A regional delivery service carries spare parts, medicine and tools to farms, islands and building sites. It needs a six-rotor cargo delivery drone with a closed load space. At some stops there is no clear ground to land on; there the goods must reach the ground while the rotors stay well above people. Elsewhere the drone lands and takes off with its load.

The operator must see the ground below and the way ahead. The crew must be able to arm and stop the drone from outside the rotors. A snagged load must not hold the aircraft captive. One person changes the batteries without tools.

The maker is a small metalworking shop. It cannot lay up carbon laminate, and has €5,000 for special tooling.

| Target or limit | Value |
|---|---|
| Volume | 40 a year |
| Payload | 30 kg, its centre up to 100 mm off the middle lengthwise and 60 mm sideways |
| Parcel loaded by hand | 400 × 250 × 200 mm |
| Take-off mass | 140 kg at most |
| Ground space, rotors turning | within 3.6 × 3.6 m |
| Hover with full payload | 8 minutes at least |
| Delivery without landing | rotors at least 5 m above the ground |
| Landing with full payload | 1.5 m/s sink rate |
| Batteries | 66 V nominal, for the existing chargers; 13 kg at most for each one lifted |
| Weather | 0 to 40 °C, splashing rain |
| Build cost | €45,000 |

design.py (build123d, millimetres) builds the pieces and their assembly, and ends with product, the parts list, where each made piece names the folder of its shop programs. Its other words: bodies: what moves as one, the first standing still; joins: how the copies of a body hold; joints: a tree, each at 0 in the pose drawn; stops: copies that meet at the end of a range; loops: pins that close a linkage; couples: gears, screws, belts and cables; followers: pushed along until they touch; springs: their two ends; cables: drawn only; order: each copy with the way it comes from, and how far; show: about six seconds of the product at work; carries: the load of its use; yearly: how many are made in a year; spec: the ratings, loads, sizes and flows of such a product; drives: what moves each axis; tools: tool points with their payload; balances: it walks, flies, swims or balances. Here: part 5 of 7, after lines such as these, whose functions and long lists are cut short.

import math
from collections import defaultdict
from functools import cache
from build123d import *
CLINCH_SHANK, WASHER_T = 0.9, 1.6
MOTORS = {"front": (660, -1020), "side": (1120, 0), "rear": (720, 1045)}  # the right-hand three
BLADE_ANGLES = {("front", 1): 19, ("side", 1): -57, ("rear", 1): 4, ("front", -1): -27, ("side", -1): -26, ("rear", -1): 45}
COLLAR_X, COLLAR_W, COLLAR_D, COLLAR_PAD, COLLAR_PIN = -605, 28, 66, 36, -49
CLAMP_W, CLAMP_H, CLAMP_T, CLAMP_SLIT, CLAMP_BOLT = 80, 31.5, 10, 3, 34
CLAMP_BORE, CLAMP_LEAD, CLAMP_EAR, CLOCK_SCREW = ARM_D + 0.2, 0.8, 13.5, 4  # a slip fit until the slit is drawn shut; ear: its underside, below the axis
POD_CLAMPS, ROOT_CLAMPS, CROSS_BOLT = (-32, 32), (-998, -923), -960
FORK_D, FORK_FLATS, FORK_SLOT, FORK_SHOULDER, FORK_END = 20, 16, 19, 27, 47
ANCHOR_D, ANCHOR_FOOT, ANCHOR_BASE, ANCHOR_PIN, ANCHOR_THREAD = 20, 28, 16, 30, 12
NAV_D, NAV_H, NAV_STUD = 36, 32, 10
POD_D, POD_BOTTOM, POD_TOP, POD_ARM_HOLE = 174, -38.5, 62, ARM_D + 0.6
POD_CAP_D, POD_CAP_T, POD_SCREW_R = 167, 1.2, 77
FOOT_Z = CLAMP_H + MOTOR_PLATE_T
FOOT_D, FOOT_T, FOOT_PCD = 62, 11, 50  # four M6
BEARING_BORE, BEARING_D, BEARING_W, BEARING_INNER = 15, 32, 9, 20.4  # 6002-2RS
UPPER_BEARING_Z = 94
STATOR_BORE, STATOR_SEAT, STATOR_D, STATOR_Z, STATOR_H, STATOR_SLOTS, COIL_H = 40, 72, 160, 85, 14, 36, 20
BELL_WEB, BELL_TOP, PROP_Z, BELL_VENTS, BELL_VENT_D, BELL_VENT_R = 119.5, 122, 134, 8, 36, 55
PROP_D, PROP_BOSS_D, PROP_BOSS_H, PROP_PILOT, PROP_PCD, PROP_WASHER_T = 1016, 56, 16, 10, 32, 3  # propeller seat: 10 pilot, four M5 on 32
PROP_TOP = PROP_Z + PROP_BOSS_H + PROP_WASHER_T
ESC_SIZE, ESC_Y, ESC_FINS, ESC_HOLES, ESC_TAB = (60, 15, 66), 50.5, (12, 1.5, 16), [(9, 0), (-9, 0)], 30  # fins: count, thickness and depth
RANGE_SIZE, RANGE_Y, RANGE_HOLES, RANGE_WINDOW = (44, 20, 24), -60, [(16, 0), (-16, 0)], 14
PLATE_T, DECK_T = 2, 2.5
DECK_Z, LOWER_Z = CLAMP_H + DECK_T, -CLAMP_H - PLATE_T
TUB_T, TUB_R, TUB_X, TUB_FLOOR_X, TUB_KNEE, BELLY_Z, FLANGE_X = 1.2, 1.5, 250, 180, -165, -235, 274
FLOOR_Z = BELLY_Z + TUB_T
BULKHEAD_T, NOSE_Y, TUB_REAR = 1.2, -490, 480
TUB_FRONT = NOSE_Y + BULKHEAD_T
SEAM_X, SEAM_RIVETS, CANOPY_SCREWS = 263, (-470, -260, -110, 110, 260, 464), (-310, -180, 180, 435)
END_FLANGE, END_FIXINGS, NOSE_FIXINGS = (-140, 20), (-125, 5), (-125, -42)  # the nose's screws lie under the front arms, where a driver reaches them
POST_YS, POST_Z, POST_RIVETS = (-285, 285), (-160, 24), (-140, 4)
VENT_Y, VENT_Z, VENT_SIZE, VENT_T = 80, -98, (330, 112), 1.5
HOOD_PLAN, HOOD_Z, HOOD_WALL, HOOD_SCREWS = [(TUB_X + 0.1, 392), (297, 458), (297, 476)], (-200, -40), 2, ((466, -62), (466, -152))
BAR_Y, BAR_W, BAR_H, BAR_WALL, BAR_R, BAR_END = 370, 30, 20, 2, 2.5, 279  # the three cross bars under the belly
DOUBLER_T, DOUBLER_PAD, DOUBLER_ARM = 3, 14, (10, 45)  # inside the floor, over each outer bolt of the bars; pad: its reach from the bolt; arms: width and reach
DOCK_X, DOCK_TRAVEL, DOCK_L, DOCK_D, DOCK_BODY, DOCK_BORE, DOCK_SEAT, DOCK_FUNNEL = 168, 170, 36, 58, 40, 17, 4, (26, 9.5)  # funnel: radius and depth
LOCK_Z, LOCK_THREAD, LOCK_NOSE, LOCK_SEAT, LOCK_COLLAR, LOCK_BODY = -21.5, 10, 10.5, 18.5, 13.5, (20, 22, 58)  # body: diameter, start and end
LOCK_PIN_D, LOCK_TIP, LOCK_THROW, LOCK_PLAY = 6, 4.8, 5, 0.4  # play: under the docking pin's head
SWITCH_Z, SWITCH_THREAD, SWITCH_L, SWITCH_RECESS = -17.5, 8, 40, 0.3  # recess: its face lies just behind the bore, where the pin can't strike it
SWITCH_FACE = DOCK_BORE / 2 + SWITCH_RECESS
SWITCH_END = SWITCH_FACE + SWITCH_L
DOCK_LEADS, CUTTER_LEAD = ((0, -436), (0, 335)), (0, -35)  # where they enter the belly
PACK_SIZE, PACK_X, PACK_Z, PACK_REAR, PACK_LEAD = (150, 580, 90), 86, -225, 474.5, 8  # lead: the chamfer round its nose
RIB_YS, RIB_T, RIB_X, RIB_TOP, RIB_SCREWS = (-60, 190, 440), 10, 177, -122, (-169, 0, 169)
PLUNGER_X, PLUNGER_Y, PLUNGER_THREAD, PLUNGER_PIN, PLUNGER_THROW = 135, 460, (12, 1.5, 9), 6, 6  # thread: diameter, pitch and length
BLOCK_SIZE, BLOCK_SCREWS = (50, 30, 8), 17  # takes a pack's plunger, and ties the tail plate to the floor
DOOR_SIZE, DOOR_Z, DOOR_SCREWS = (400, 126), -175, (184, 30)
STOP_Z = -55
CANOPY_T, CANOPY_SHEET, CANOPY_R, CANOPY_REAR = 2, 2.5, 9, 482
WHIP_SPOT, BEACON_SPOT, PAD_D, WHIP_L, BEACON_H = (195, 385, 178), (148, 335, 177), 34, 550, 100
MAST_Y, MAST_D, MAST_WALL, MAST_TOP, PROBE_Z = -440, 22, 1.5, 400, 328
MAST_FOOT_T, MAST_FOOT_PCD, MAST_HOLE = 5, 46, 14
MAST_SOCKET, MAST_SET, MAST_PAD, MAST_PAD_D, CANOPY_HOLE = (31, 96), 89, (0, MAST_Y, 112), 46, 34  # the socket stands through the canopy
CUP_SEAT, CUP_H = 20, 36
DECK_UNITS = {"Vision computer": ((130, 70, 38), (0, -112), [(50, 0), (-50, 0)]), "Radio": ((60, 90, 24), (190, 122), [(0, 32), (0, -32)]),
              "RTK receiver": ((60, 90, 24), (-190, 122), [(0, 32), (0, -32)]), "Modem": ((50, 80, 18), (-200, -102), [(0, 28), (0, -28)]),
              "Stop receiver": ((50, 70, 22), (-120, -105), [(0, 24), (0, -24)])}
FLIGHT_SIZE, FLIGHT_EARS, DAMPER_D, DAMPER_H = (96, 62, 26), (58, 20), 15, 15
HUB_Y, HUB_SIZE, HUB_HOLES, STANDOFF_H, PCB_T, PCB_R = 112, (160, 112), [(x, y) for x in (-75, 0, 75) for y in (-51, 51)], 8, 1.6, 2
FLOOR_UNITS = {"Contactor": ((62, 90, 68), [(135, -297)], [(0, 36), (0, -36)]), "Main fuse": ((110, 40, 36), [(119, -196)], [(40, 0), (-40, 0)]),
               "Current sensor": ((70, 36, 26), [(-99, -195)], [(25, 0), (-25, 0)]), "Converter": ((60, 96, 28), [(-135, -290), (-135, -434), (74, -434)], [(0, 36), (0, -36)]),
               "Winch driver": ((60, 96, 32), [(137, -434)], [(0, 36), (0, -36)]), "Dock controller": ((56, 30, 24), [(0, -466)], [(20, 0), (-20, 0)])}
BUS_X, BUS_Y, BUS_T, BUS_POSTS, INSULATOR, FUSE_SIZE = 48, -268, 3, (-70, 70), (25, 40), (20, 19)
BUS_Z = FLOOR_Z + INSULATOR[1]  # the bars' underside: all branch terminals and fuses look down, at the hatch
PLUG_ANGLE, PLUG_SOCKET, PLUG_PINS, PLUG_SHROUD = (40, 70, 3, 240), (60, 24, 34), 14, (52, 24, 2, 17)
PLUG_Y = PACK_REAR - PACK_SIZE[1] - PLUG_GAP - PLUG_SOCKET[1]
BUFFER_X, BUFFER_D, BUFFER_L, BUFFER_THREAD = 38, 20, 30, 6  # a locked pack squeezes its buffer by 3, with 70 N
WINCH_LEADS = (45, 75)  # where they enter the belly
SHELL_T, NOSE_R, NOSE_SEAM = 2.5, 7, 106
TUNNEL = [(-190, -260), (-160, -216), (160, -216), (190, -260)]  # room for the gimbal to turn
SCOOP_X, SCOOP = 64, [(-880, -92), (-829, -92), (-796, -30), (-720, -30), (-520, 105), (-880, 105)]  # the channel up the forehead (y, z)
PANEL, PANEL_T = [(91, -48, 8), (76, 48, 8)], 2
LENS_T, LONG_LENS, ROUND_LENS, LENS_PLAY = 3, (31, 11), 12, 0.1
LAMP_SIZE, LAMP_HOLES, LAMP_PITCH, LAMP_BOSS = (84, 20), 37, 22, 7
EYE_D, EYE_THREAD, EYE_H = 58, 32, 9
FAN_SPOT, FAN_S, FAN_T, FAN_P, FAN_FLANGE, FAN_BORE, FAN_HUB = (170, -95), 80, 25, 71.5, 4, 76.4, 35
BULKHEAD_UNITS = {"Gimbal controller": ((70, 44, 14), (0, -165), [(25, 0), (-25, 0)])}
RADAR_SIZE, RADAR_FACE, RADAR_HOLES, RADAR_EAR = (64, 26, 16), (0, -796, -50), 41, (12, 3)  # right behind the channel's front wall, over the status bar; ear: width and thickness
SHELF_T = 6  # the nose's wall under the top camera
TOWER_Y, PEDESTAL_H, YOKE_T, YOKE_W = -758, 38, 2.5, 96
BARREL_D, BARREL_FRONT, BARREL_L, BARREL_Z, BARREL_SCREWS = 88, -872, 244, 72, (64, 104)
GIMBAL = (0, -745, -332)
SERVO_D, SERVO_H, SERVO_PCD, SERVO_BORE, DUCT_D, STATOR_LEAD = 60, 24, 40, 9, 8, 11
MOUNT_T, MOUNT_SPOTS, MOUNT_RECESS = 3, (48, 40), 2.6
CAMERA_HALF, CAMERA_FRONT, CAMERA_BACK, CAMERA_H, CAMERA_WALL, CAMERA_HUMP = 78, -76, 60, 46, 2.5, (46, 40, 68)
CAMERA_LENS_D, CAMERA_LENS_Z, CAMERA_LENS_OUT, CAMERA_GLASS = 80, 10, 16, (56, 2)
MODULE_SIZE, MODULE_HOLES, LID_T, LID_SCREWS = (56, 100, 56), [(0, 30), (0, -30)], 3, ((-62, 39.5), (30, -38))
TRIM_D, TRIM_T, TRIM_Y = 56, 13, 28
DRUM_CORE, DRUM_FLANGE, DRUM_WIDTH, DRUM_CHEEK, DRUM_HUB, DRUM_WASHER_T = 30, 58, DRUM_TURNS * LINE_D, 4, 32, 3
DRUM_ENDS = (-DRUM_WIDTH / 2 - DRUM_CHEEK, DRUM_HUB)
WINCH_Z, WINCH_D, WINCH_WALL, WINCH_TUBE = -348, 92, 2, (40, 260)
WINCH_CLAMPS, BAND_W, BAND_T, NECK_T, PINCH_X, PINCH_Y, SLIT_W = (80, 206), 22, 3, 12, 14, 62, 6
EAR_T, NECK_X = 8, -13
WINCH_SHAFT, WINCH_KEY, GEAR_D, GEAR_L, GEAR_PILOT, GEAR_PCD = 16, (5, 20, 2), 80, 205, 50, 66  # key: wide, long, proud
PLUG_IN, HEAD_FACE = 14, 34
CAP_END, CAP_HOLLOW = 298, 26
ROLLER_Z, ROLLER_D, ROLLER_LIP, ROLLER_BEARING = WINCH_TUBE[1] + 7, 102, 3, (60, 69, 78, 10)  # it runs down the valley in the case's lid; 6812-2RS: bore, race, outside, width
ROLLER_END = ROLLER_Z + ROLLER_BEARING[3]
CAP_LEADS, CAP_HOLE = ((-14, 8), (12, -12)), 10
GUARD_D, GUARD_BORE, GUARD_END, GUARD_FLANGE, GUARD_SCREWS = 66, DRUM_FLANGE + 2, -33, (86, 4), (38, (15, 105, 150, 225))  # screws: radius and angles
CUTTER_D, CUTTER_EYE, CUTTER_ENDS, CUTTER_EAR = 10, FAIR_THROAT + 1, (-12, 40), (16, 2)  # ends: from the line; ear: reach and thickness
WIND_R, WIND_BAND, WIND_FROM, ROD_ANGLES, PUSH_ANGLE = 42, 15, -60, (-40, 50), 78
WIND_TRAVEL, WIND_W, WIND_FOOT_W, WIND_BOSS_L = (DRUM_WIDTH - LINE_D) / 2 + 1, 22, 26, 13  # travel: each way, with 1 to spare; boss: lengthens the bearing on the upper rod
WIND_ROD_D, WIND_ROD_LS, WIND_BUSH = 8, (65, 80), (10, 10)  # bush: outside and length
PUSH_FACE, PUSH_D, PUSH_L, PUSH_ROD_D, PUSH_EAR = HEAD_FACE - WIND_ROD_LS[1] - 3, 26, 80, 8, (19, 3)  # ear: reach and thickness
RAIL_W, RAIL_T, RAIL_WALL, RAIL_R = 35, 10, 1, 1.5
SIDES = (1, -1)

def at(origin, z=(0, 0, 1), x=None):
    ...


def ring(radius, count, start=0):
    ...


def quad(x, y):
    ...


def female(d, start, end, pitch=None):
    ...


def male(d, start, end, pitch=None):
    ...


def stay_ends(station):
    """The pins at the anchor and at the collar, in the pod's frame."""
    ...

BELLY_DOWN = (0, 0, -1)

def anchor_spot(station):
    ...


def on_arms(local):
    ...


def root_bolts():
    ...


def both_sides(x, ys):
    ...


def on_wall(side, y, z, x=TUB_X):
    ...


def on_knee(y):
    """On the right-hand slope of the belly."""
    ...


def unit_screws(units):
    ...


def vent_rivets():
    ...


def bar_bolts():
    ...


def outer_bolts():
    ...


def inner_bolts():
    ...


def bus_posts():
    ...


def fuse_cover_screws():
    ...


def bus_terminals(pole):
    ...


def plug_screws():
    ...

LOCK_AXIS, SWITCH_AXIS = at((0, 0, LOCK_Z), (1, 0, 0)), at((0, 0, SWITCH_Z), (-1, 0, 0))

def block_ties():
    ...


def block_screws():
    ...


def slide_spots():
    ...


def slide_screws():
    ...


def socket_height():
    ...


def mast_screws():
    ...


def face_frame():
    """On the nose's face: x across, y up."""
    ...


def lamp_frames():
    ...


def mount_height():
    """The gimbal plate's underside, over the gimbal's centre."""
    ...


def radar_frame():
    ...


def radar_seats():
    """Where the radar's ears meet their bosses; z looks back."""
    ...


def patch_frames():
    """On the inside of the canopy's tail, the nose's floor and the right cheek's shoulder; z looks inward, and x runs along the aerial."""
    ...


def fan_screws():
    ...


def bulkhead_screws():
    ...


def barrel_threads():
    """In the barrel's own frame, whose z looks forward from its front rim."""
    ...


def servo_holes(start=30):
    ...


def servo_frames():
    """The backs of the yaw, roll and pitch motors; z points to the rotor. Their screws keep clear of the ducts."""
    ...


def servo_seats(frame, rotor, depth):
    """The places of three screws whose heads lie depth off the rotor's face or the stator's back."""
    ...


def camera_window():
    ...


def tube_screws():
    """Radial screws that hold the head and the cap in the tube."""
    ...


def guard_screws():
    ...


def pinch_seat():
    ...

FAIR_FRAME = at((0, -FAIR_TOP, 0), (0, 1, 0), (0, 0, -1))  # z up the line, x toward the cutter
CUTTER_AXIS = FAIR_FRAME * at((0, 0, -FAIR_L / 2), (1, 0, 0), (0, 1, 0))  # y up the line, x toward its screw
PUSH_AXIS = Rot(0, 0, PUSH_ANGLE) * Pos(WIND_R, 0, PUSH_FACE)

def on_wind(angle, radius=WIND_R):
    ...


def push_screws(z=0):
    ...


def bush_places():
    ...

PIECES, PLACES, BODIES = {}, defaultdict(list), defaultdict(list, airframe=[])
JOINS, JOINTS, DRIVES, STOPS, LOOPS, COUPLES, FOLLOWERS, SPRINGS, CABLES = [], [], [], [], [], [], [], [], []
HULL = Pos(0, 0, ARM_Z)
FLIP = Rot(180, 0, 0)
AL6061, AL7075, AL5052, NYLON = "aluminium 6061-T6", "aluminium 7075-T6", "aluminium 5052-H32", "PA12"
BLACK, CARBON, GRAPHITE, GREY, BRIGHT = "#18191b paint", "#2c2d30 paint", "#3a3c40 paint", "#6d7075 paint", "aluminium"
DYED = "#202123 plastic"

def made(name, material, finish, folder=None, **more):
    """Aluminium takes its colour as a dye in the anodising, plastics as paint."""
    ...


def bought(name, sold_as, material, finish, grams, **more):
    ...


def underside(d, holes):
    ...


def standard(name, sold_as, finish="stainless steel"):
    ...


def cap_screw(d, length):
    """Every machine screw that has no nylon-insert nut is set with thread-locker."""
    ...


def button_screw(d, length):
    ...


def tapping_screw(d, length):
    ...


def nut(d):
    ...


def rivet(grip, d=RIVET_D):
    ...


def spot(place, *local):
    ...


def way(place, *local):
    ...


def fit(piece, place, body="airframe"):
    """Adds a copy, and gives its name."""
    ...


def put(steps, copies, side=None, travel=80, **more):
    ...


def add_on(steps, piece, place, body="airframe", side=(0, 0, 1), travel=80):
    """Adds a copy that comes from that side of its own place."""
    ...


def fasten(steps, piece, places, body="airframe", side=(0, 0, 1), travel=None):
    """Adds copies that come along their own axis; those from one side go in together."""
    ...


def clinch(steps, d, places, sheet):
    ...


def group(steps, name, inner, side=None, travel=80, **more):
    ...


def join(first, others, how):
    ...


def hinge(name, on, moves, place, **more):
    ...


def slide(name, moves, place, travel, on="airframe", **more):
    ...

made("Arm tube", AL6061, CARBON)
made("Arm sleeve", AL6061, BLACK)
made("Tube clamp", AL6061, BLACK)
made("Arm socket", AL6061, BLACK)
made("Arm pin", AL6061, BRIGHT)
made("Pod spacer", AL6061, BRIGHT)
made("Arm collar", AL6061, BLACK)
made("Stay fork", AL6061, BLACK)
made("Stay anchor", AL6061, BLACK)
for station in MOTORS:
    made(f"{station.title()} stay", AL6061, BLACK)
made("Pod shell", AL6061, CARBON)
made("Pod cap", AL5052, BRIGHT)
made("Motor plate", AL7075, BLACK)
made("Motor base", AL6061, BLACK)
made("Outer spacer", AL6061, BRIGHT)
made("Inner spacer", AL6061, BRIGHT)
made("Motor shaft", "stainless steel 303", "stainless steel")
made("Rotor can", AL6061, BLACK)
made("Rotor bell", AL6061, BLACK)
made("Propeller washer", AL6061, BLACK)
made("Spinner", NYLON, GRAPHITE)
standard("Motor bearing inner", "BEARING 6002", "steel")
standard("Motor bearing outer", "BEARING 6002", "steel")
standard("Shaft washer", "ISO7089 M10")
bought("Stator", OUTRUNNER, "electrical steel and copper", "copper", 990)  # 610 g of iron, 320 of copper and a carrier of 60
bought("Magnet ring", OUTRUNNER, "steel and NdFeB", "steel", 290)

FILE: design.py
bought("Propeller CCW", "carbon propeller 40 x 13 inch, anticlockwise", "carbon laminate", "#4a4c50 plastic", 260)
bought("Propeller CW", "carbon propeller 40 x 13 inch, clockwise", "carbon laminate", "#4a4c50 plastic", 260)
bought("Speed controller", "potted field-oriented speed controller 80 V, 200 A, in a finned case, CAN with pulse input as fallback", "aluminium", BLACK, 220, threads=underside(3, ESC_HOLES))
bought("Rangefinder", "laser rangefinder 100 m, 12 V 1 W, CAN, IP65", "aluminium", BLACK, 35, threads=underside(3, RANGE_HOLES))
bought("Navigation lamp", "LED navigation lamp 12 V 2 W, amber, M8 stud", "PC", "#e09a3c plastic", 22, threads=[male(8, (0, 0, 0), (0, 0, -NAV_STUD))])
ARMS = [(station, side) for side in SIDES for station in MOTORS]
SPIN = {arm: 1 if k % 2 else -1 for k, arm in enumerate(ARMS)}  # neighbours turn opposite ways
RANGE_ARM = ("side", 1)  # from this pod the rangefinder looks past the case, however that hangs
ACROSS_ARM = at((0, 0, 0), (1, 0, 0), (0, 1, 0))  # z along the arm, y up


def pod_frame(station, side):
    x, y = MOTORS[station]
    return at((side * x, y, 0), x=(side * x, y, 0))


def rotor_name(station, side):
    return f"{station} {'right' if side > 0 else 'left'} rotor"


def rotor_frame(station, side):
    return HULL * Pos(pod_frame(station, side).position) * Rot(0, 0, BLADE_ANGLES[station, side])


def fit_motor(steps, station, side):
    pod, rotor, body = HULL * pod_frame(station, side), rotor_frame(station, side), rotor_name(station, side)
    below, rings = (0, 0, -1), []
    base = add_on(steps, "Motor base", pod)
    for z in (UPPER_BEARING_Z, FOOT_Z):
        inner, outer = fit("Motor bearing inner", rotor * Pos(0, 0, z), body), fit("Motor bearing outer", pod * Pos(0, 0, z))
        put(steps, [inner, outer], below, 75)
        join(base, outer, "glue")
        rings.append(inner)
        if z == UPPER_BEARING_Z:
            add_on(steps, "Outer spacer", pod * Pos(0, 0, FOOT_Z + BEARING_W), side=below)
            add_on(steps, "Inner spacer", rotor * Pos(0, 0, FOOT_Z + BEARING_W), body, below)
    stator = add_on(steps, "Stator", pod)
    join(base, stator, "glue")
    turning = []
    bell = add_on(turning, "Rotor bell", rotor, body)
    shaft = add_on(turning, "Motor shaft", rotor, body, below, 60)
    can = add_on(turning, "Rotor can", rotor, body, below, 70)
    magnets = add_on(turning, "Magnet ring", rotor * Pos(0, 0, STATOR_Z), body, below, 70)
    join(can, [bell, magnets], "glue")
    join(shaft, rings, "press")
    group(steps, body, turning, (0, 0, 1), 90)
    add_on(steps, "Shaft washer", rotor * Pos(0, 0, FOOT_Z - 2), body, below, 20)
    fasten(steps, button_screw(10, 16), [rotor * Pos(0, 0, FOOT_Z - 2) * FLIP], body)  # set with thread-locker; it carries no torque
    plate = []
    add_on(plate, "Motor plate", pod * Pos(0, 0, CLAMP_H))
    add_on(plate, "Speed controller", pod * Pos(0, ESC_Y, CLAMP_H) * FLIP, travel=20)
    fasten(plate, button_screw(3, 10), [pod * Pos(x, ESC_Y + y, FOOT_Z) for x, y in ESC_HOLES])
    group(steps, f"{station} motor plate {side}", plate, below, 20)
    fasten(steps, cap_screw(6, 16), [pod * Pos(x, y, CLAMP_H) * FLIP for x, y in ring(FOOT_PCD / 2, 4, 45)])
    hinge(body, "airframe", body, pod)
    DRIVES.append({"joint": body, "by": [stator, magnets], "rated": 10, "peak": 17, "speed": 30600})


def fit_arm(steps, station, side, socket):
    """The screws across the slits go in last, when the tube has been set by its pin or its clocking screw."""
    pod, below, arm, bonded = HULL * pod_frame(station, side), (0, 0, -1), [], []
    clamp_screws = lambda y: fasten(arm, cap_screw(5, 50), [pod * Pos(x, y, -CLAMP_EAR) * FLIP for x in POD_CLAMPS])
    fit_motor(arm, station, side)
    add_on(arm, "Pod shell", pod, side=below, travel=110)
    put(arm, clamps := [fit("Tube clamp", pod * Pos(x, 0, 0) * ACROSS_ARM) for x in POD_CLAMPS], below, 90)
    clamp_screws(-CLAMP_BOLT)
    arm_tube = add_on(bonded, "Arm tube", pod * ACROSS_ARM)
    collar = add_on(bonded, "Arm collar", pod * Pos(COLLAR_X, 0, 0) * ACROSS_ARM, side=below, travel=440)
    add_on(bonded, "Navigation lamp", pod * Pos(COLLAR_X, 0, COLLAR_PAD), travel=20)
    sleeve = add_on(bonded, "Arm sleeve", pod * Pos(COLLAR_X - COLLAR_W / 2, 0, 0) * ACROSS_ARM, side=below, travel=410)
    join(arm_tube, [collar, sleeve], "glue")
    group(arm, f"{station} tube {side}", bonded, way(pod, -1, 0, 0), 140)
    join(arm_tube, [*clamps, socket], "clamp")
    fasten(arm, button_screw(CLOCK_SCREW, 6), [pod * Pos(POD_CLAMPS[0], 0, -CLAMP_H) * FLIP])
    clamp_screws(CLAMP_BOLT)
    fasten(arm, "Pod spacer", [pod * Pos(x, y, CLAMP_H) * FLIP for x, y in ring(POD_SCREW_R, 4, 45)], travel=80)
    bottom, floor = [], pod * Pos(0, 0, POD_BOTTOM)
    add_on(bottom, "Pod cap", floor)
    if (station, side) == RANGE_ARM:
        add_on(bottom, "Rangefinder", floor * Pos(0, RANGE_Y, POD_CAP_T), travel=20)
        fasten(bottom, button_screw(3, 6), [floor * Pos(x, RANGE_Y + y, 0) * FLIP for x, y in RANGE_HOLES])
        group(arm, "pod cap with rangefinder", bottom, below, 80)
    else:
        put(arm, bottom[0]["put"], below)
    fasten(arm, cap_screw(4, 75), [floor * Pos(x, y, 0) * FLIP for x, y in ring(POD_SCREW_R, 4, 45)])
    group(steps, f"{station} arm {side}", arm, way(pod, 1, 0, 0), 420)
    add_on(steps, "Arm pin", pod * Pos(CROSS_BOLT, 0, -CLAMP_H))
    fasten(steps, cap_screw(5, 70), [pod * Pos(x, y, DECK_Z) for x, y in ((CROSS_BOLT, 0), *[(x, CLAMP_BOLT) for x in ROOT_CLAMPS])])


def fit_stay(steps, station, side):
    pod, (low, high), parts = HULL * pod_frame(station, side), stay_ends(station), []
    across = (0, side * (-1 if station == "front" else 1), 0)
    ends = [pod * at(low, high - low, across), pod * at(high, low - high, across)]
    stay_tube = add_on(parts, f"{station.title()} stay", ends[0])
    join(stay_tube, [add_on(parts, "Stay fork", end, side=(0, 0, -1), travel=30) for end in ends], "glue")
    add_on(parts, "Stay anchor", pod * at(low - Vector(0, 0, ANCHOR_PIN), x=across), side=(0, 0, -1), travel=30)
    for end, into in zip(ends, (parts, steps)):
        if into is steps:
            group(steps, f"{station} stay {side}", parts, (0, 0, -1), 230)
        fasten(into, button_screw(5, 25), [end * at((FORK_FLATS / 2, 0, 0), (1, 0, 0))])
        fasten(into, nut(5), [end * at((-FORK_FLATS / 2, 0, 0), (-1, 0, 0))])


def fit_propeller(steps, station, side):
    """Four bolts carry thrust and torque; the middle screw, set with thread-locker, holds only the spinner."""
    rotor, body = rotor_frame(station, side), rotor_name(station, side)
    add_on(steps, "Propeller CCW" if SPIN[station, side] > 0 else "Propeller CW", rotor * Pos(0, 0, PROP_Z), body, travel=60)
    add_on(steps, "Propeller washer", rotor * Pos(0, 0, PROP_Z + PROP_BOSS_H), body, travel=20)
    fasten(steps, cap_screw(5, 40), [rotor * Pos(x, y, PROP_TOP) for x, y in ring(PROP_PCD / 2, 4, 45)], body)
    add_on(steps, "Spinner", rotor, body, travel=40)
    fasten(steps, cap_screw(5, 16), [rotor * Pos(0, 0, PROP_TOP + 5)], body, travel=50)


made("Belly tub", AL5052, GRAPHITE)
made("Floor doubler", AL5052, BRIGHT)
made("Lower plate", AL7075, BLACK)
made("Deck plate", AL7075, BLACK)
made("End bar", AL6061, BLACK)
made("Winch bar", AL6061, BLACK)
made("Bar sleeve", AL6061, BRIGHT)
made("Docking socket", AL6061, BLACK, threads=[female(LOCK_THREAD, (LOCK_SEAT, 0, LOCK_Z), (DOCK_BORE / 2, 0, LOCK_Z), 1), female(SWITCH_THREAD, (-DOCK_BODY / 2, 0, SWITCH_Z), (-DOCK_BORE / 2, 0, SWITCH_Z), 1)])
made("Docking guide", NYLON, DYED)
made("Side post", AL6061, BLACK)
made("Vent plate", AL5052, CARBON)
made("Right hood", NYLON, GRAPHITE)
made("Left hood", NYLON, GRAPHITE)
made("Tail plate", AL5052, GRAPHITE)
made("Battery door", AL5052, CARBON)
made("Plunger block", AL6061, BRIGHT, threads=[female(PLUNGER_THREAD[0], (0, 0, 0), (0, 0, BLOCK_SIZE[2]), PLUNGER_THREAD[1])])
made("Pack rail", "HDPE", "black plastic")
made("Battery rib", "HDPE", "black plastic")
made("Plug bracket", AL6061, BRIGHT)
made("Busbar", "copper", "#a02820 paint")
made("Fuse cover", AL5052, GRAPHITE)
made("Hub board", "FR4", "green plastic")
made("Canopy", "ABS", "#4a4c50 paint")
made("Mast", AL6061, BLACK)
made("Mast foot", AL6061, BLACK)
made("Mast cup", "ABS", DYED)
standard("Mast screw", "ISO4026 M4x5")
for name, (sold_as, grams) in {
        "Contactor": ("sealed DC contactor 600 A, 1000 A for 60 s, 12 V coil with economiser (3.8 A to close, 0.2 A to hold), precharge resistor", 500),
        "Main fuse": ("bolted fuse 800 A 80 V and two 5 A tap fuses in a covered holder", 170),
        "Current sensor": ("Hall current sensor 1000 A, CAN", 80), "Converter": ("DC converter 80 V to 12 V, 15 A, diode output", 180),
        "Winch driver": ("brushless servo driver 80 V, 15 A, with brake output, torque sensor input and a 12 V 1.5 A follower axis, CAN", 160),
        "Dock controller": ("CAN output module 12 V, five protected 1.5 A outputs and eight switch inputs", 50),
        "Vision computer": ("vision computer 12 V 20 W with three powered camera ports, finned case", 320), "Radio": ("broadband radio for video and telemetry 900 MHz, 12 V 10 W, Ethernet and CAN", 100),
        "Stop receiver": ("arming and stop receiver 868 MHz with two aerial sockets, 12 V 1 W, latching 8 A contact that is open at power-up and keeps its state if the link is lost", 50),
        "RTK receiver": ("RTK satellite receiver 5 V 1 W, CAN", 80), "Modem": ("cellular modem with remote identification, one aerial socket, 5 V 2 W", 55)}.items():
    bought(name, sold_as + ", IP65", "aluminium", BLACK, grams, threads=underside(4, {**FLOOR_UNITS, **DECK_UNITS}[name][2]))
bought("Flight controller", "flight controller with triple inertial unit and barometer, two 5 V inputs, 3 W, two CAN buses, pulse outputs", "aluminium", GRAPHITE, 130)
bought("Deck damper", "rubber buffer mount 15 x 15 M4, stud 10 mm and tapped hole", "rubber on zinc steel", "black", 7.6, threads=[male(4, (0, 0, 0), (0, 0, -10)), female(4, (0, 0, DAMPER_H), (0, 0, DAMPER_H - 4))])
bought("Standoff", "brass board standoff M3, 8 high, with an 8 mm stud", "brass", "brass", 1.7, threads=[male(3, (0, 0, 0), (0, 0, -8)), female(3, (0, 0, STANDOFF_H), (0, 0, STANDOFF_H - 6))])
bought("Battery pack", "lithium-ion flight pack 18S 66 V 30 Ah, 500 A peak, in a hard case with handle, blind-mate plug, thermistor, and a protection board that keeps the plug dead until it is home, "
       "precharges, and blocks back-feed", "PC-ABS", "#33363b plastic", 11300)
bought("Battery socket", "shrouded blind-mate battery socket 80 V, 350 A, 700 A for 30 s, keyed, with interlock pin, 6 mm of mating range", "PA6-GF30", "#e0b020 plastic", 95, threads=underside(4, [(-22, 0), (22, 0)]))
bought("Pack buffer", "rubber stop buffer 20 x 30, 40 Shore A, 23 N/mm, one tapped hole M6", "rubber", "black", 16, threads=[female(6, (0, 0, 0), (0, 0, BUFFER_THREAD))])
PLUNGER = "short index plunger M12x1.5 with rest position, hardened pin 6, throw 6, knob 21"
bought("Plunger body", PLUNGER, "stainless steel", "stainless steel", 10, threads=[male(PLUNGER_THREAD[0], (0, 0, 0), (0, 0, -PLUNGER_THREAD[2]), PLUNGER_THREAD[1])])
bought("Plunger pin", PLUNGER, "stainless steel and PA6", "black plastic", 10)
BRANCH_FUSES = {"Gimbal fuse": (5, ["gimbal"]), "Winch fuse": (20, ["winch"]), "Arm fuse": (150, ARMS)}  # along the plus bar from the front: amperes, and what they feed

for name, (amperes, _) in BRANCH_FUSES.items():
    bought(name, f"bolt-through terminal fuse {amperes} A 80 V, slow, for M5, with its insulating bush", "PA6-GF30", "#a02820 plastic", 18)
bought("Insulator", "busbar standoff insulator 25 x 40, M6", "bakelite", "#a02820 plastic", 35, threads=[female(6, (0, 0, 0), (0, 0, 10)), female(6, (0, 0, INSULATOR[1]), (0, 0, INSULATOR[1] - 10))])
bought("Thumb screw", "knurled thumb screw M5 x 8, with collar and locking patch, head 20 x 11.5", "stainless steel", BLACK, 13, threads=[male(5, (0, 0, 0), (0, 0, -8))])
bought("Stop button", "emergency stop switch 22 mm, 30 mm head, twist release, 2 NC, one-piece body", "PA6", "red plastic", 45, threads=[male(22, (0, 0, 0), (0, 0, -13), 1.5)])
bought("Stop button nut", "fixing nut M22x1.5, 26 across flats, 6 high", "PA6", "grey plastic", 4, threads=[female(22, (0, 0, 0), (0, 0, 6), 1.5)])
bought("Aerial nut", "hex lock nut M12x1, 15 across flats, 2.5 high", "brass", "nickel", 1.8, threads=[female(12, (0, 0, 0), (0, 0, 2.5), 1)])
bought("Grommet", "cable grommet for a 14 mm hole in 1.2 mm sheet", "rubber", "black", 0.9)
bought("Mast grommet", "cable grommet for a 14 mm hole in a 7.5 mm wall", "rubber", "black", 1.2)
bought("Canopy grommet", "cable grommet for a 34 mm hole in a 2 mm wall", "rubber", "black", 2)
bought("Whip aerial", "whip aerial 900 MHz, 550 long, M12 bulkhead", "glass fibre", BLACK, 75, threads=[male(12, (0, 0, 0), (0, 0, -12), 1)])
bought("Beacon stem", "LED beacon on a stem, amber, 12 V 3 W, M12 bulkhead", "aluminium", BLACK, 28, threads=[male(12, (0, 0, 0), (0, 0, -12), 1)])
bought("Beacon lens", "LED beacon on a stem, amber, 12 V 3 W, M12 bulkhead", "PC", "#f2b233 plastic", 12)
bought("Disc antenna", "multi-band satellite antenna 178 with a three-axis compass, M16 stud", "ASA", GRAPHITE, 320, threads=[male(16, (0, 0, 0), (0, 0, -14))])
bought("Air probe", "air temperature probe 4 x 37, PT1000", "stainless steel", BLACK, 3)
LOCK = "solenoid pin lock 12 V 0.4 A, locked without power, hardened pin 6, throw 5, 1.5 kN across, M10x1 nose, with a pin-out contact, IP65"
bought("Lock body", LOCK, "stainless steel", BLACK, 55, threads=[male(LOCK_THREAD, (0, 0, LOCK_SEAT), (0, 0, LOCK_NOSE), 1)])
bought("Lock pin", LOCK, "stainless steel", "stainless steel", 9)
bought("Dock switch", "flush inductive switch M8x1 x 40, 12 V, 3 mm on aluminium, with an amber lamp, IP67", "brass", "#e09a3c plastic", 12, threads=[male(SWITCH_THREAD, (0, 0, SWITCH_END), (0, 0, SWITCH_FACE), 1)])
bought("Switch nut", "hex lock nut M8x1, 13 across flats, 4 high", "brass", "nickel", 3, threads=[female(SWITCH_THREAD, (0, 0, 0), (0, 0, 4), 1)])
LOCKS = {f"{end} {hand} lock": (x * DOCK_X, y * BAR_Y) for end, y in (("front", -1), ("rear", 1)) for hand, x in (("right", 1), ("left", -1))}
UNLOCKED = dict.fromkeys(LOCKS, LOCK_THROW)


def facing(y, side, x=0, z=0):
    """A place across the fuselage whose y is up and whose z points to the tail (1) or the nose (-1)."""
    return HULL * at((x, y, z), (0, side, 0), (-side, 0, 0))


def under_belly(points, z=BELLY_Z):
    return [HULL * Pos(x, y, z) * FLIP for x, y in points]


def dock_frame(x, y):
    """A docking socket's place; its lock points along the bar to the middle."""
    return Pos(x, y, BELLY_Z - BAR_H) * Rot(0, 0, 180 * (x > 0))


def fit_tub(steps):
    tub, floor = add_on(steps, "Belly tub", HULL), HULL * Pos(0, 0, FLOOR_Z)
    clinch(steps, 6, [floor * Pos(x, y, 0) for x, y in inner_bolts()], tub)
    clinch(steps, 5, [HULL * on_wall(s, y, z, TUB_X - TUB_T) * FLIP for s in SIDES for y, z in HOOD_SCREWS], tub)
    clinch(steps, 4, [*under_belly(both_sides(SEAM_X, CANOPY_SCREWS), CLAMP_H - TUB_T), *[floor * Pos(x, y, 0) for x, y in fuse_cover_screws()]], tub)
    for x, y in outer_bolts():
        seat, inner = floor * Pos(x, y, 0) * Rot(0, 0, 180 * (x < 0)), []
        doubler = add_on(inner, "Floor doubler", seat)
        clinch(inner, 6, [seat * Pos(0, 0, DOUBLER_T)], doubler)
        group(steps, doubler.lower(), inner, (0, 0, 1), 280)
        join(tub, doubler, "glue")
    for side in SIDES:
        vent = HULL * on_wall(side, VENT_Y, VENT_Z)
        add_on(steps, "Vent plate", vent, travel=30)
        fasten(steps, rivet(VENT_T + TUB_T), [vent * Pos(u, v, VENT_T) for u, v in vent_rivets()])
    for place in [*[HULL * on_knee(y) for y in WINCH_LEADS], *under_belly([*DOCK_LEADS, CUTTER_LEAD])]:
        add_on(steps, "Grommet", place, travel=16)
    for name, (_, spots, _) in FLOOR_UNITS.items():
        put(steps, [fit(name, floor * Pos(x, y, 0)) for x, y in spots], (0, 0, 1), 280)
    fasten(steps, button_screw(4, 8), under_belly(unit_screws(FLOOR_UNITS)))
    fasten(steps, "Insulator", [floor * Pos(x, y, 0) for x, y in bus_posts()], travel=280)
    for pole in SIDES:
        bus = []
        bar = add_on(bus, "Busbar", HULL * Pos(pole * BUS_X, BUS_Y, BUS_Z))
        clinch(bus, 5, [HULL * Pos(x, y, BUS_Z + BUS_T) for x, y in bus_terminals(pole)], bar)
        group(steps, f"busbar {pole}", bus, (0, 0, 1), 260)
    fasten(steps, cap_screw(6, 12), [HULL * Pos(x, y, BUS_Z + BUS_T) for x, y in bus_posts()])
    plugs = []
    add_on(plugs, "Plug bracket", floor * Pos(0, PLUG_Y, 0) * Rot(0, 0, 180))
    sockets = [facing(PLUG_Y, 1, s * PACK_X, FLOOR_Z + socket_height()) for s in SIDES]
    fasten(plugs, "Battery socket", sockets, travel=20)
    fasten(plugs, cap_screw(4, 10), [socket * Pos(u, 0, -PLUG_ANGLE[2]) * FLIP for socket in sockets for u in (-22, 22)])
    buffers = [facing(PLUG_Y, 1, s * BUFFER_X, FLOOR_Z + socket_height()) for s in SIDES]
    fasten(plugs, "Pack buffer", buffers, travel=20)
    fasten(plugs, button_screw(6, 8), [buffer * Pos(0, 0, -PLUG_ANGLE[2]) * FLIP for buffer in buffers])
    group(steps, "battery plugs", plugs, (0, 0, 1), 280)
    fasten(steps, button_screw(6, 8), under_belly(bus_posts()))
    fasten(steps, button_screw(6, 12), under_belly(plug_screws()))
    fasten(steps, nut(6), [floor * Pos(x, y, PLUG_ANGLE[2]) for x, y in plug_screws()])
    fasten(steps, "Battery rib", [facing(y, 1) for y in RIB_YS], side=(0, 1, 0), travel=280)
    fasten(steps, tapping_screw(4.2, 13), under_belly([(x, y) for x in RIB_SCREWS for y in RIB_YS]))
    fasten(steps, "Pack rail", [floor * Pos(x, y, 0) for x, y in slide_spots()], travel=280)
    fasten(steps, tapping_screw(4.2, 9.5), under_belly(slide_screws()))
    fasten(steps, "Plunger block", [floor * Pos(s * PLUNGER_X, PLUNGER_Y, 0) for s in SIDES], travel=280)
    fasten(steps, button_screw(4, 8), under_belly(block_screws()))


def fit_centre(steps):
    """The two plates with the arms' sockets between them; gives those sockets."""
    centre, deck_steps, deck = [], [], HULL * Pos(0, 0, DECK_Z)
    lower = add_on(centre, "Lower plate", HULL * Pos(0, 0, LOWER_Z))
    clinch(centre, 5, under_belly(root_bolts(), LOWER_Z), lower)
    sockets = {arm: fit("Arm socket", HULL * pod_frame(*arm) * Pos(sum(ROOT_CLAMPS) / 2, 0, 0) * ACROSS_ARM) for arm in ARMS}
    put(centre, list(sockets.values()), (0, 0, 1), 50)
    add_on(deck_steps, "Deck plate", HULL * Pos(0, 0, CLAMP_H))
    for name, (_, (x, y), _) in DECK_UNITS.items():
        add_on(deck_steps, name, deck * Pos(x, y, 0), travel=50)
    add_on(deck_steps, "Mast foot", deck * Pos(0, MAST_Y, 0), travel=50)
    fasten(deck_steps, button_screw(4, 8), under_belly([*unit_screws(DECK_UNITS), *[(x, MAST_Y + y) for x, y in ring(MAST_FOOT_PCD / 2, 3, 90)]], CLAMP_H))
    add_on(deck_steps, "Mast grommet", deck * Pos(0, MAST_Y, MAST_FOOT_T), travel=110)
    fasten(deck_steps, "Deck damper", [deck * Pos(x, y, 0) for x, y in quad(*FLIGHT_EARS)], travel=50)
    fasten(deck_steps, nut(4), under_belly(quad(*FLIGHT_EARS), CLAMP_H))
    add_on(deck_steps, "Flight controller", deck * Pos(0, 0, DAMPER_H), travel=50)
    fasten(deck_steps, button_screw(4, 6), [deck * Pos(x, y, DAMPER_H + 3) for x, y in quad(*FLIGHT_EARS)])
    fasten(deck_steps, "Standoff", [deck * Pos(x, HUB_Y + y, 0) for x, y in HUB_HOLES], travel=50)
    fasten(deck_steps, nut(3), under_belly([(x, HUB_Y + y) for x, y in HUB_HOLES], CLAMP_H))
    add_on(deck_steps, "Hub board", deck * Pos(0, HUB_Y, STANDOFF_H), travel=50)
    fasten(deck_steps, button_screw(3, 6), [deck * Pos(x, HUB_Y + y, STANDOFF_H + PCB_T) for x, y in HUB_HOLES])
    group(centre, "deck", deck_steps, (0, 0, 1), 40)
    fasten(centre, cap_screw(5, 70), [deck * Pos(x, y, 0) for x, y in on_arms([(x, -CLAMP_BOLT) for x in ROOT_CLAMPS])])
    group(steps, "centre frame", centre, (0, 0, 1), 90)
    fasten(steps, rivet(DECK_T + TUB_T), [deck * Pos(x, y, 0) for x, y in both_sides(SEAM_X, SEAM_RIVETS)])
    return sockets


def fit_fuses(steps):
    """The branch leads are connected, and a fuse is changed, through the hatch in the belly. The lugs and their rubber boots are left out."""
    for name, place in zip([name for name, (_, loads) in BRANCH_FUSES.items() for _ in loads], under_belly(bus_terminals(1), BUS_Z)):
        add_on(steps, name, place, travel=60)
    fasten(steps, button_screw(5, 25), under_belly(bus_terminals(1), BUS_Z - FUSE_SIZE[1]), travel=60)
    fasten(steps, cap_screw(5, 8), under_belly(bus_terminals(-1), BUS_Z), travel=60)
    add_on(steps, "Fuse cover", under_belly([(0, BUS_Y)])[0], travel=20)
    fasten(steps, button_screw(4, 6), under_belly(fuse_cover_screws(), BELLY_Z - TUB_T))


def fit_tail(steps):
    tail, inner = facing(TUB_REAR, 1), []
    plate = add_on(inner, "Tail plate", tail)
    clinch(inner, 5, [tail * Pos(x, DOOR_Z + z, 0) * FLIP for x, z in quad(*DOOR_SCREWS)], plate)
    add_on(inner, "Stop button", tail * Pos(0, STOP_Z, BULKHEAD_T), travel=50)
    add_on(inner, "Stop button nut", tail * Pos(0, STOP_Z, 0) * FLIP, travel=50)
    group(steps, "tail", inner, (0, 1, 0), 60)
    fasten(steps, rivet(BULKHEAD_T + TUB_T), [tail * Pos(x, z, BULKHEAD_T) for x, z in both_sides(SEAM_X, END_FIXINGS)])
    fasten(steps, button_screw(4, 8), [tail * Pos(x, z, BULKHEAD_T) for x, z in block_ties()])
    for side, hood in zip(SIDES, ("Right hood", "Left hood")):
        add_on(steps, hood, HULL, side=(side, 0, 0), travel=60)
        fasten(steps, cap_screw(5, 10), [HULL * on_wall(side, *HOOD_SCREWS[0], HOOD_PLAN[0][0] + 6)], travel=60)
        fasten(steps, cap_screw(5, 55), [HULL * on_wall(side, *HOOD_SCREWS[1], HOOD_PLAN[2][0])])


def fit_posts(steps):
    for side in SIDES:
        fasten(steps, "Side post", [HULL * at((side * TUB_X, y, 0), (side, 0, 0), (0, 0, 1)) for y in POST_YS], travel=30)
        fasten(steps, rivet(RAIL_T + TUB_T), [HULL * on_wall(side, y, z, TUB_X + RAIL_T) for y in POST_YS for z in POST_RIVETS])


def fit_bars(steps):
    low = BELLY_Z - BAR_H
    fasten(steps, "End bar", [HULL * Pos(0, s * BAR_Y, low) for s in SIDES], side=BELLY_DOWN, travel=40)
    add_on(steps, "Winch bar", HULL * Pos(0, 0, low), side=BELLY_DOWN, travel=40)
    anchors = [(side * anchor_spot(station)[0], anchor_spot(station)[1]) for station, side in ARMS]
    fasten(steps, "Bar sleeve", [HULL * Pos(x, y, low) for x, y in (*bar_bolts(), *anchors)], side=BELLY_DOWN, travel=30)
    fasten(steps, button_screw(6, 30), under_belly([*anchors, *both_sides(DOCK_X, [0])], low))
    fasten(steps, button_screw(6, 25), under_belly(inner_bolts(), low))
    for name, (x, y) in LOCKS.items():
        socket, inner = HULL * dock_frame(x, y), []
        join(add_on(inner, "Docking socket", socket), add_on(inner, "Docking guide", HULL * Pos(x, y, low) * Rot(0, 0, 180 * (y > 0)), travel=45), "glue")
        group(steps, name.replace("lock", "socket"), inner, BELLY_DOWN, 20)
        fasten(steps, button_screw(6, 35), under_belly([(x, y)], low - DOCK_SEAT), travel=70)
        put(steps, lock := [fit("Lock body", socket * LOCK_AXIS), fit("Lock pin", socket * LOCK_AXIS, name)], way(socket * LOCK_AXIS), 30)
        add_on(steps, "Dock switch", socket * SWITCH_AXIS, travel=25)
        add_on(steps, "Switch nut", socket * SWITCH_AXIS * Pos(0, 0, DOCK_BODY / 2), travel=25)
        slide(name, name, socket * LOCK_AXIS * Pos(0, 0, LOCK_SEAT), LOCK_THROW)
        DRIVES.append({"joint": name, "by": lock, "rated": 6, "peak": 12, "speed": 100})


def fit_canopy(steps):
    inner = []
    canopy = add_on(inner, "Canopy", HULL)
    put(inner, aerial := fit("Patch aerial", HULL * patch_frames()["tail"]), path=[[0, -40, 0], [0, 0, -160]])
    join(canopy, aerial, "glue")
    add_on(inner, "Whip aerial", HULL * Pos(*WHIP_SPOT), travel=40)
    put(inner, [fit(name, HULL * Pos(*BEACON_SPOT)) for name in ("Beacon stem", "Beacon lens")], (0, 0, 1), 40)
    fasten(inner, "Aerial nut", [HULL * Pos(x, y, z - CANOPY_T) * FLIP for x, y, z in (WHIP_SPOT, BEACON_SPOT)], travel=160)
    add_on(inner, "Canopy grommet", HULL * Pos(*MAST_PAD), travel=20)
    group(steps, "canopy", inner, (0, 0, 1), 120)
    fasten(steps, button_screw(4, 8), [HULL * Pos(x, y, DECK_Z + CANOPY_T) for x, y in both_sides(SEAM_X, CANOPY_SCREWS)])
    inner = []
    mast = add_on(inner, "Mast", HULL * Pos(0, MAST_Y, 0))
    cup = add_on(inner, "Mast cup", HULL * Pos(0, MAST_Y, MAST_TOP - CUP_SEAT), travel=40)
    add_on(inner, "Disc antenna", HULL * Pos(0, MAST_Y, MAST_TOP - CUP_SEAT + CUP_H), travel=30)
    probe = add_on(inner, "Air probe", HULL * at((MAST_D / 2, MAST_Y, PROBE_Z), (1, 0, 0)), travel=20)
    join(mast, [cup, probe], "glue")
    group(steps, "mast", inner, (0, 0, 1), 110)
    fasten(steps, "Mast screw", [HULL * Pos(0, MAST_Y, DECK_Z) * seat for seat in mast_screws()], travel=12)


def fit_packs(steps):
    """Each plunger rests drawn while its pack slides in, and drops into the pack only when the plug is home and the buffer is squeezed."""
    for side, name in zip(SIDES, ("right plunger", "left plunger")):
        place = under_belly([(side * PLUNGER_X, PLUNGER_Y)])[0]
        put(steps, plunger := [fit("Plunger body", place), fit("Plunger pin", place, name)], BELLY_DOWN, 30)
        slide(name, name, place, PLUNGER_THROW, holds_by=plunger)
        put(steps, fit("Battery pack", HULL * Pos(side * PACK_X, PACK_REAR, PACK_Z)), (0, 1, 0), PACK_SIZE[1] + 40, aside={plunger[1]: [0, 0, -PLUNGER_THROW]})
    door = facing(TUB_REAR + BULKHEAD_T, 1, 0, DOOR_Z)
    add_on(steps, "Battery door", door, travel=50)
    fasten(steps, "Thumb screw", [door * Pos(x, z, BULKHEAD_T) for x, z in quad(*DOOR_SCREWS)], travel=20)


made("Nose", NYLON, "#4a4c50 paint")
made("Right cheek", NYLON, GRAPHITE)
made("Left cheek", NYLON, GRAPHITE)
made("Sensor panel", "acrylic", "#111214 plastic")
made("Red lens", "acrylic", "#e0242c plastic", "long_lens")
made("Green lens", "acrylic", "#2fbf5a plastic", "long_lens")
made("Round lens", "acrylic", "#e0242c plastic")
made("Lamp board", "FR4", "green plastic")
made("Bulkhead", AL5052, BLACK)
made("Pedestal", AL6061, BLACK)
made("Camera yoke", AL5052, GREY)
made("Gimbal plate", AL5052, BLACK)
made("Trim weight", "stainless steel 303", "stainless steel")
standard("Washer M8", "ISO7089 M8")
for name in ("Yaw arm", "Roll arm", "Camera shell", "Camera lid"):
    made(name, NYLON, CARBON)
for name, sold_as, material, finish, grams, threads in (
        ("Gimbal controller", "three-axis gimbal controller 12 V, three 3 A motor stages, CAN, IP65", "aluminium", BLACK, 45, underside(4, BULKHEAD_UNITS["Gimbal controller"][2])),
        ("Nose camera", "flight camera 12 V 2 W, M32 barrel, IP67", "aluminium", BLACK, 70, [male(EYE_THREAD, (0, 0, 0), (0, 0, -16), 1.5)]),
        ("Nose camera nut", "hex lock nut M32x1.5, 36 across flats, 4 high", "brass", "nickel", 12, [female(EYE_THREAD, (0, 0, 0), (0, 0, 4), 1.5)]),
        ("Top camera", "barrel zoom camera 88 x 244, 12 V 6 W, IP67", "aluminium", GRAPHITE, 480, [female(5, (x, 0, z), (x - math.copysign(10, x), 0, z)) for x, z in barrel_threads()]),
        ("Camera module", "zoom camera block with inertial sensor, 12 V 5 W", "aluminium", BLACK, 260, underside(4, MODULE_HOLES)),
        ("Gimbal damper", "rubber buffer mount 15 x 15 M4, two tapped holes", "rubber on zinc steel", "black", 7, [female(4, (0, 0, 0), (0, 0, 4)), female(4, (0, 0, DAMPER_H), (0, 0, DAMPER_H - 4))])):
    bought(name, sold_as, material, finish, grams, threads=threads)
bought("Radar", "obstacle radar 77 GHz with its antennas on the chip, 64 x 26 x 16, two ears, 12 V 3 W, CAN, IP65", "PBT", DYED, 45)
bought("Patch aerial", "self-adhesive flexible dipole aerial 698 to 2700 MHz, 96 x 21, with its coaxial lead", "polyimide", "black plastic", 3)
bought("Nose camera lens", PIECES["Nose camera"]["bought"], "glass", "#14161f plastic", 4)
bought("Top camera lens", PIECES["Top camera"]["bought"], "glass", "#30343c plastic", 50)
bought("Camera glass", "coated optical window 56, domed", "glass", "#23204a plastic", 20)
SERVO = "hollow-shaft gimbal motor 60 x 24 with paired bearings and magnetic encoder, 12 V, 0.35 N m rated, 0.6 N m peak"
bought("Servo stator", SERVO, "aluminium", BLACK, 95, threads=[female(3, (x, y, 0), (x, y, 7)) for x, y in servo_holes()])
bought("Servo rotor", SERVO, "aluminium", BLACK, 70, threads=[female(3, (x, y, SERVO_H), (x, y, SERVO_H - 7)) for x, y in servo_holes()])
bought("Fan frame", "axial fan 80 x 80 x 25, 12 V, 64 m3/h", "pbt, glass-filled", "black plastic", 43.5)
bought("Fan rotor", "axial fan 80 x 80 x 25, 12 V, 64 m3/h", "pbt, glass-filled", "dark grey plastic", 30)


def fit_servo(steps, name, frame, on, moves, side, span):
    pair = [fit("Servo stator", frame, on), fit("Servo rotor", frame, moves)]
    put(steps, pair, side, 40)
    JOINTS.append({"name": name, "type": "hinge", "on": on, "moves": moves, "at": spot(frame, 0, 0, SERVO_H), "axis": way(frame, 0, 0, -1), "range": span})
    DRIVES.append({"joint": name, "by": pair, "rated": 0.35, "peak": 0.6, "speed": 90})


def fit_gimbal(steps):
    centre = HULL * Pos(*GIMBAL)
    yaw, roll, pitch = [centre * frame for frame in servo_frames()]
    mount, plate = [], centre * Pos(0, 0, mount_height())
    add_on(mount, "Gimbal plate", plate)
    fit_servo(mount, "gimbal yaw", yaw, "airframe", "yaw arm", BELLY_DOWN, [-160, 160])
    fasten(mount, cap_screw(3, 8), servo_seats(yaw, False, MOUNT_T))
    fasten(mount, "Gimbal damper", [plate * Pos(x, y, -DAMPER_H) for x, y in quad(*MOUNT_SPOTS)], side=BELLY_DOWN, travel=30)
    fasten(mount, button_screw(4, 6), [plate * Pos(x, y, MOUNT_T) for x, y in quad(*MOUNT_SPOTS)])
    group(steps, "gimbal mount", mount, path=[[0, 0, 32], [0, 320, 0]])
    fasten(steps, button_screw(4, 8), under_belly([(x, GIMBAL[1] + y) for x, y in quad(*MOUNT_SPOTS)], TUNNEL[1][1] + MOUNT_RECESS))
    add_on(steps, "Yaw arm", centre, "yaw arm", BELLY_DOWN, 40)
    fasten(steps, cap_screw(3, 10), servo_seats(yaw, True, 4), "yaw arm", travel=30)
    fit_servo(steps, "gimbal roll", roll, "yaw arm", "roll arm", BELLY_DOWN, [-40, 40])
    steps[-1]["travel"] = 80
    fasten(steps, cap_screw(3, 10), servo_seats(roll, False, 4), "yaw arm", travel=30)
    add_on(steps, "Roll arm", centre, "roll arm", BELLY_DOWN, 90)
    fasten(steps, cap_screw(3, 10), servo_seats(roll, True, 4), "roll arm", travel=30)
    head = []
    shell = add_on(head, "Camera shell", centre, "camera")
    fit_servo(head, "gimbal pitch", pitch, "roll arm", "camera", (1, 0, 0), [-30, 90])
    fasten(head, cap_screw(3, 14), servo_seats(pitch, True, 8), "camera", travel=170)
    seat = centre * Pos(0, 0, CAMERA_LENS_Z - MODULE_SIZE[2] / 2)
    add_on(head, "Camera module", seat, "camera", (-1, 0, 0), 120)
    fasten(head, cap_screw(4, 12), [seat * Pos(x, y, -4) * FLIP for x, y in MODULE_HOLES], "camera", travel=50)
    lid = []
    add_on(lid, "Camera lid", centre, "camera")
    add_on(lid, "Trim weight", centre * at((LID_T - CAMERA_HALF, TRIM_Y, 0), (1, 0, 0)), "camera", travel=20)
    fasten(lid, button_screw(5, 10), [centre * at((-CAMERA_HALF, TRIM_Y, 0), (-1, 0, 0))], "camera")
    group(head, "camera lid", lid, (-1, 0, 0), 30)
    fasten(head, tapping_screw(4.2, 13), [centre * at((-CAMERA_HALF, y, z), (-1, 0, 0)) for y, z in LID_SCREWS], "camera")
    join(shell, add_on(head, "Camera glass", centre * camera_window() * Pos(0, 0, -6), "camera", travel=20), "glue")
    group(steps, "camera", head, path=[[-25, 0, 0], [0, 0, -130]])
    fasten(steps, cap_screw(3, 10), servo_seats(pitch, False, 4), "roll arm", travel=30)


def fit_nose(steps):
    inner, face = [], HULL * face_frame()
    nose = add_on(inner, "Nose", HULL)
    panel = add_on(inner, "Sensor panel", face, travel=20)
    join(nose, panel, "glue")
    left, right, bar = [HULL * frame for frame in lamp_frames()]
    step = LONG_LENS[0] / 2 + 1
    for frame, holder, depth in ((left, panel, 0), (bar, nose, -SHELL_T)):
        join(holder, [add_on(inner, lens, frame * Pos(u, 0, depth), travel=20) for lens, u in (("Red lens", step), ("Green lens", -step))], "glue")
    join(panel, fasten(inner, "Round lens", [right * Pos(k * LAMP_PITCH, 0, 0) for k in (-1, 0, 1)], travel=20), "glue")
    put(inner, [fit("Nose camera", face * Pos(0, 0, PANEL_T)), fit("Nose camera lens", face * Pos(0, 0, PANEL_T + 2))], way(face), 60)
    add_on(inner, "Nose camera nut", face * Pos(0, 0, -SHELL_T) * FLIP, travel=380)
    for frame in (left, right, bar):
        board = frame * Pos(0, 0, -SHELL_T - LAMP_BOSS - PCB_T)
        put(inner, fit("Lamp board", board), path=[[-70 * c for c in way(board)], [0, 320, 0]])
        fasten(inner, tapping_screw(2.2, 6.5), [board * Pos(s * LAMP_HOLES, 0, 0) * FLIP for s in SIDES])
    add_on(inner, "Radar", HULL * radar_frame(), side=(0, 0, -1), travel=330)
    fasten(inner, tapping_screw(4.2, 13), [HULL * seat * Pos(0, 0, RADAR_EAR[1]) for seat in radar_seats()])
    shelf = HULL * Pos(0, TOWER_Y, SCOOP[2][1])
    yoke = shelf * Pos(0, 0, PEDESTAL_H)
    add_on(inner, "Pedestal", shelf, travel=140)
    add_on(inner, "Camera yoke", yoke, travel=100)
    fasten(inner, cap_screw(8, 60), [yoke * Pos(0, 0, YOKE_T)])
    add_on(inner, "Washer M8", shelf * Pos(0, 0, -SHELF_T) * FLIP, travel=25)
    fasten(inner, nut(8), [shelf * Pos(0, 0, -SHELF_T - WASHER_T) * FLIP], travel=25)
    barrel = yoke * at((0, BARREL_FRONT - TOWER_Y, BARREL_Z), (0, -1, 0), (1, 0, 0))
    put(inner, [fit("Top camera", barrel), fit("Top camera lens", barrel * Pos(0, 0, -12))], (0, 0, 1), 90)
    fasten(inner, button_screw(5, 10), [yoke * at((s * YOKE_W / 2, y, BARREL_Z), (s, 0, 0)) for s in SIDES for y in BARREL_SCREWS])
    fit_gimbal(inner)
    put(inner, aerial := fit("Patch aerial", HULL * patch_frames()["floor"]), path=[[0, 0, 50], [0, 200, 0]])
    join(nose, aerial, "glue")
    back, wall = facing(NOSE_Y, 1), []
    add_on(wall, "Bulkhead", back)
    for name, (_, (x, z), _) in BULKHEAD_UNITS.items():
        add_on(wall, name, facing(NOSE_Y, -1, x, z), travel=30)
    fasten(wall, button_screw(4, 8), [back * Pos(x, z, BULKHEAD_T) for x, z in unit_screws(BULKHEAD_UNITS)])
    for side in SIDES:
        fan = facing(TUB_FRONT + FAN_T, -1, side * FAN_SPOT[0], FAN_SPOT[1])
        put(wall, [fit("Fan frame", fan), fit("Fan rotor", fan)], (0, 1, 0), 30)
    fasten(wall, button_screw(4, 12), [back * Pos(x, z, 0) * FLIP for x, z in fan_screws()])
    for x, z in fan_screws():  # the nuts go in between the fan's flanges
        put(wall, fit(nut(4), back * Pos(x, z, BULKHEAD_T + FAN_FLANGE)), path=[[0, 8, 0], [0, 0, math.copysign(20, z - FAN_SPOT[1])]])
    group(inner, "bulkhead", wall, (0, 1, 0), 40)
    lined = []
    cheek = add_on(lined, "Right cheek", HULL)
    join(cheek, add_on(lined, "Patch aerial", HULL * patch_frames()["cheek"], travel=160), "glue")
    group(inner, "right cheek", lined, way(HULL, 1, -0.2, 0), 190)
    join(nose, [cheek, add_on(inner, "Left cheek", HULL, side=(-1, -0.2, 0), travel=190)], "glue")
    fasten(inner, tapping_screw(4.2, 13), [back * Pos(x, z, BULKHEAD_T) for x, z in bulkhead_screws() if abs(x) < SEAM_X])
    group(steps, "nose", inner, (0, -1, 0), 80)
    fasten(steps, tapping_screw(4.2, 13), [back * Pos(x, z, BULKHEAD_T + TUB_T) for x, z in both_sides(SEAM_X, NOSE_FIXINGS)], travel=16)


made("Winch tube", AL6061, BLACK)
made("Winch head", AL6061, BLACK)
made("Winch cap", AL6061, GREY)
made("Winch clamp", AL6061, GREY)
made("Winch drum", AL6061, BLACK)
made("Drum washer", AL6061, BLACK)
made("Drum guard", NYLON, BLACK)
made("Wind carriage", NYLON, DYED)
standard("Lower wind rod", f"ISO2338 {WIND_ROD_D}x{WIND_ROD_LS[0]}")
standard("Upper wind rod", f"ISO2338 {WIND_ROD_D}x{WIND_ROD_LS[1]}")
bought("Wind bush", "wrapped composite bush 8 x 10 x 10", "mild steel strip with sintered bronze and PTFE lining", "tin-plated steel", 2.12)
ACTUATOR = "miniature lead screw linear actuator 26 x 80 with absolute encoder, self-locking, 12 V 8 W, stroke 32, 250 N, 400 N peak, 10 mm/s, IP65"
bought("Actuator case", ACTUATOR, "aluminium", BLACK, 115)
bought("Actuator rod", ACTUATOR, "stainless steel", "stainless steel", 25, threads=[female(4, (0, 0, -WIND_W / 2 - PUSH_FACE), (0, 0, -WIND_W / 2 - PUSH_FACE - 10))])
made("Fairlead", AL6061, GREY)
made("Guide roller", "acetal (POM)", "black plastic")

bought("Cap grommet", "cable grommet for a 10 mm hole in a 3 mm wall", "rubber", "black", 0.6)
bought("Line cutter", "electrically fired line cutter 10 x 52, with a 6 mm eye, an 8 mm chisel and its own anvil, 12 V 1 A", "aluminium", BLACK, 16)
bought("Cap ring", "single-turn spiral retaining ring for a 60 shaft, 3 x 0.8, groove 58.2 x 1", "stainless spring steel 301", "stainless steel", 3.4, flexible=True)
bought("Roller ring", "single-turn spiral retaining ring for a 78 bore, 4 x 1, groove 80.4 x 1.2", "stainless spring steel 301", "stainless steel", 7.2, flexible=True)
for name, grams in (("Roller bearing inner", 43), ("Roller bearing outer", 60)):
    bought(name, "sealed thin-section ball bearing 6812-2RS, 60 x 78 x 10", "bearing steel", "steel", grams)
GEARMOTOR = "geared brushless servo motor 80, 30:1, 72 V 400 W, with a spring brake that holds 30 N m, absolute encoder, torque sensor and keyed shaft, 15 N m rated, 30 N m peak"
bought("Gearmotor case", GEARMOTOR, "aluminium", BLACK, 1750, threads=[female(5, (x, y, WINCH_TUBE[0] + PLUG_IN), (x, y, WINCH_TUBE[0] + PLUG_IN + 12)) for x, y in ring(GEAR_PCD / 2, 4)])
bought("Gearmotor shaft", GEARMOTOR, "steel", "steel", 240, threads=[female(6, (0, 0, DRUM_ENDS[0] + 0.5), (0, 0, DRUM_ENDS[0] + 16.5))])
WINCH = HULL * at((0, 0, WINCH_Z), (1, 0, 0), (0, 1, 0))


def fit_roller(steps, cap):
    """Heat eases the roller's fit, and cold the cap's; a shoulder and a ring hold each ring of the bearing both ways."""
    inner, seat, behind = [], WINCH * Pos(0, 0, ROLLER_Z), WINCH * Pos(0, 0, ROLLER_END)
    roller = add_on(inner, "Guide roller", WINCH, "roller")
    put(inner, rings := [fit("Roller bearing inner", seat), fit("Roller bearing outer", seat, "roller")], way(seat), 25)
    add_on(inner, "Roller ring", behind, "roller", travel=15)
    group(steps, "roller", inner, way(seat), 50)
    add_on(steps, "Cap ring", behind, travel=35)
    join(cap, rings[0], "press")
    join(rings[1], roller, "press")
    hinge("roller", "airframe", "roller", seat)


def fit_level_wind(steps):
    """The bushes are bonded with the rods in them, so that they lie in line. The line is threaded through fairlead and cutter before it is spliced."""
    inner, moving, name = [], [], "level wind"
    guard = add_on(inner, "Drum guard", WINCH)
    carriage = add_on(moving, "Wind carriage", WINCH, name)
    join(carriage, [add_on(moving, "Wind bush", WINCH * place, name, (0, 0, side), 25) for place, side in zip(bush_places(), (1, 1, -1))], "glue")
    join(carriage, add_on(moving, "Fairlead", WINCH * FAIR_FRAME, name, travel=25), "glue")
    add_on(moving, "Line cutter", WINCH * CUTTER_AXIS, name, travel=35)
    fasten(moving, tapping_screw(4.2, 13), [WINCH * CUTTER_AXIS * Pos(CUTTER_EAR[0], 0, WIND_FOOT_W / 2 + CUTTER_EAR[1])], name)
    group(inner, "carriage", moving, way(WINCH, 1, 0, 0), 80)
    for rod, angle, long in zip(("Lower wind rod", "Upper wind rod"), ROD_ANGLES, WIND_ROD_LS):
        add_on(inner, rod, WINCH * Pos(*on_wind(angle), HEAD_FACE - long), travel=long + 5)
    put(inner, actuator := [fit("Actuator case", WINCH * PUSH_AXIS), fit("Actuator rod", WINCH * PUSH_AXIS, name)], way(WINCH, 0, 0, -1), 50)
    fasten(inner, tapping_screw(4.2, 13), [WINCH * seat for seat in push_screws(-PUSH_EAR[1])])
    fasten(inner, button_screw(4, 30), [WINCH * Pos(*on_wind(PUSH_ANGLE), WIND_W / 2)], name)
    group(steps, "drum guard", inner, way(WINCH, 0, 0, -1), 70)
    fasten(steps, button_screw(4, 10), [WINCH * Pos(x, y, HEAD_FACE - GUARD_FLANGE[1]) * FLIP for x, y in guard_screws()])
    slide(name, name, WINCH * Pos(*on_wind(ROD_ANGLES[1]), 0), WIND_TRAVEL, range=[-WIND_TRAVEL, WIND_TRAVEL])
    STOPS.extend({"joint": name, "at": s * WIND_TRAVEL, "between": [carriage, guard]} for s in SIDES)
    DRIVES.append({"joint": name, "by": actuator, "rated": 250, "peak": 400, "speed": 10})


def fit_winch(steps):
    inner, left = [], (0, 0, -1)
    add_on(inner, "Winch head", WINCH)
    motor = [fit("Gearmotor case", WINCH), fit("Gearmotor shaft", WINCH, "drum")]
    put(inner, motor, (1, 0, 0), 100)
    fasten(inner, cap_screw(5, 25), [WINCH * Pos(x, y, HEAD_FACE + 6) * FLIP for x, y in ring(GEAR_PCD / 2, 4)], travel=70)
    housing = add_on(inner, "Winch tube", WINCH, travel=240)
    cap = add_on(inner, "Winch cap", WINCH, travel=40)
    fasten(inner, "Cap grommet", [WINCH * Pos(x, y, CAP_END) for x, y in CAP_LEADS])
    clamps = [WINCH * Pos(0, 0, z) for z in WINCH_CLAMPS]
    for place in clamps:
        join(housing, add_on(inner, "Winch clamp", place, travel=250), "clamp")
    fasten(inner, button_screw(4, 8), [WINCH * seat for seat in sum(tube_screws(), [])])
    fasten(inner, cap_screw(5, 25), [place * pinch_seat() for place in clamps])
    add_on(inner, "Winch drum", WINCH, "drum", left, 70)
    add_on(inner, "Drum washer", WINCH * Pos(0, 0, DRUM_ENDS[0] - DRUM_WASHER_T), "drum", left, 20)
    fasten(inner, button_screw(6, 16), [WINCH * Pos(0, 0, DRUM_ENDS[0] - DRUM_WASHER_T) * FLIP], "drum")
    fasten(inner, button_screw(4, 6), [WINCH * Pos(0, 0, CAP_END)])
    fit_roller(inner, cap)
    fit_level_wind(inner)
    hinge("winch", "airframe", "drum", WINCH, after=UNLOCKED)  # the drum turns all round; the hoist's range limits its turns
    DRIVES.append({"joint": "winch", "by": motor, "rated": 15, "peak": 30, "speed": 960, "brake": True})
    group(steps, "winch", inner, BELLY_DOWN, 40)
    fasten(steps, cap_screw(6, 50), [HULL * at((x, BAR_W / 2 + EAR_T, BELLY_Z - BAR_H / 2), (0, 1, 0)) for x in WINCH_CLAMPS])
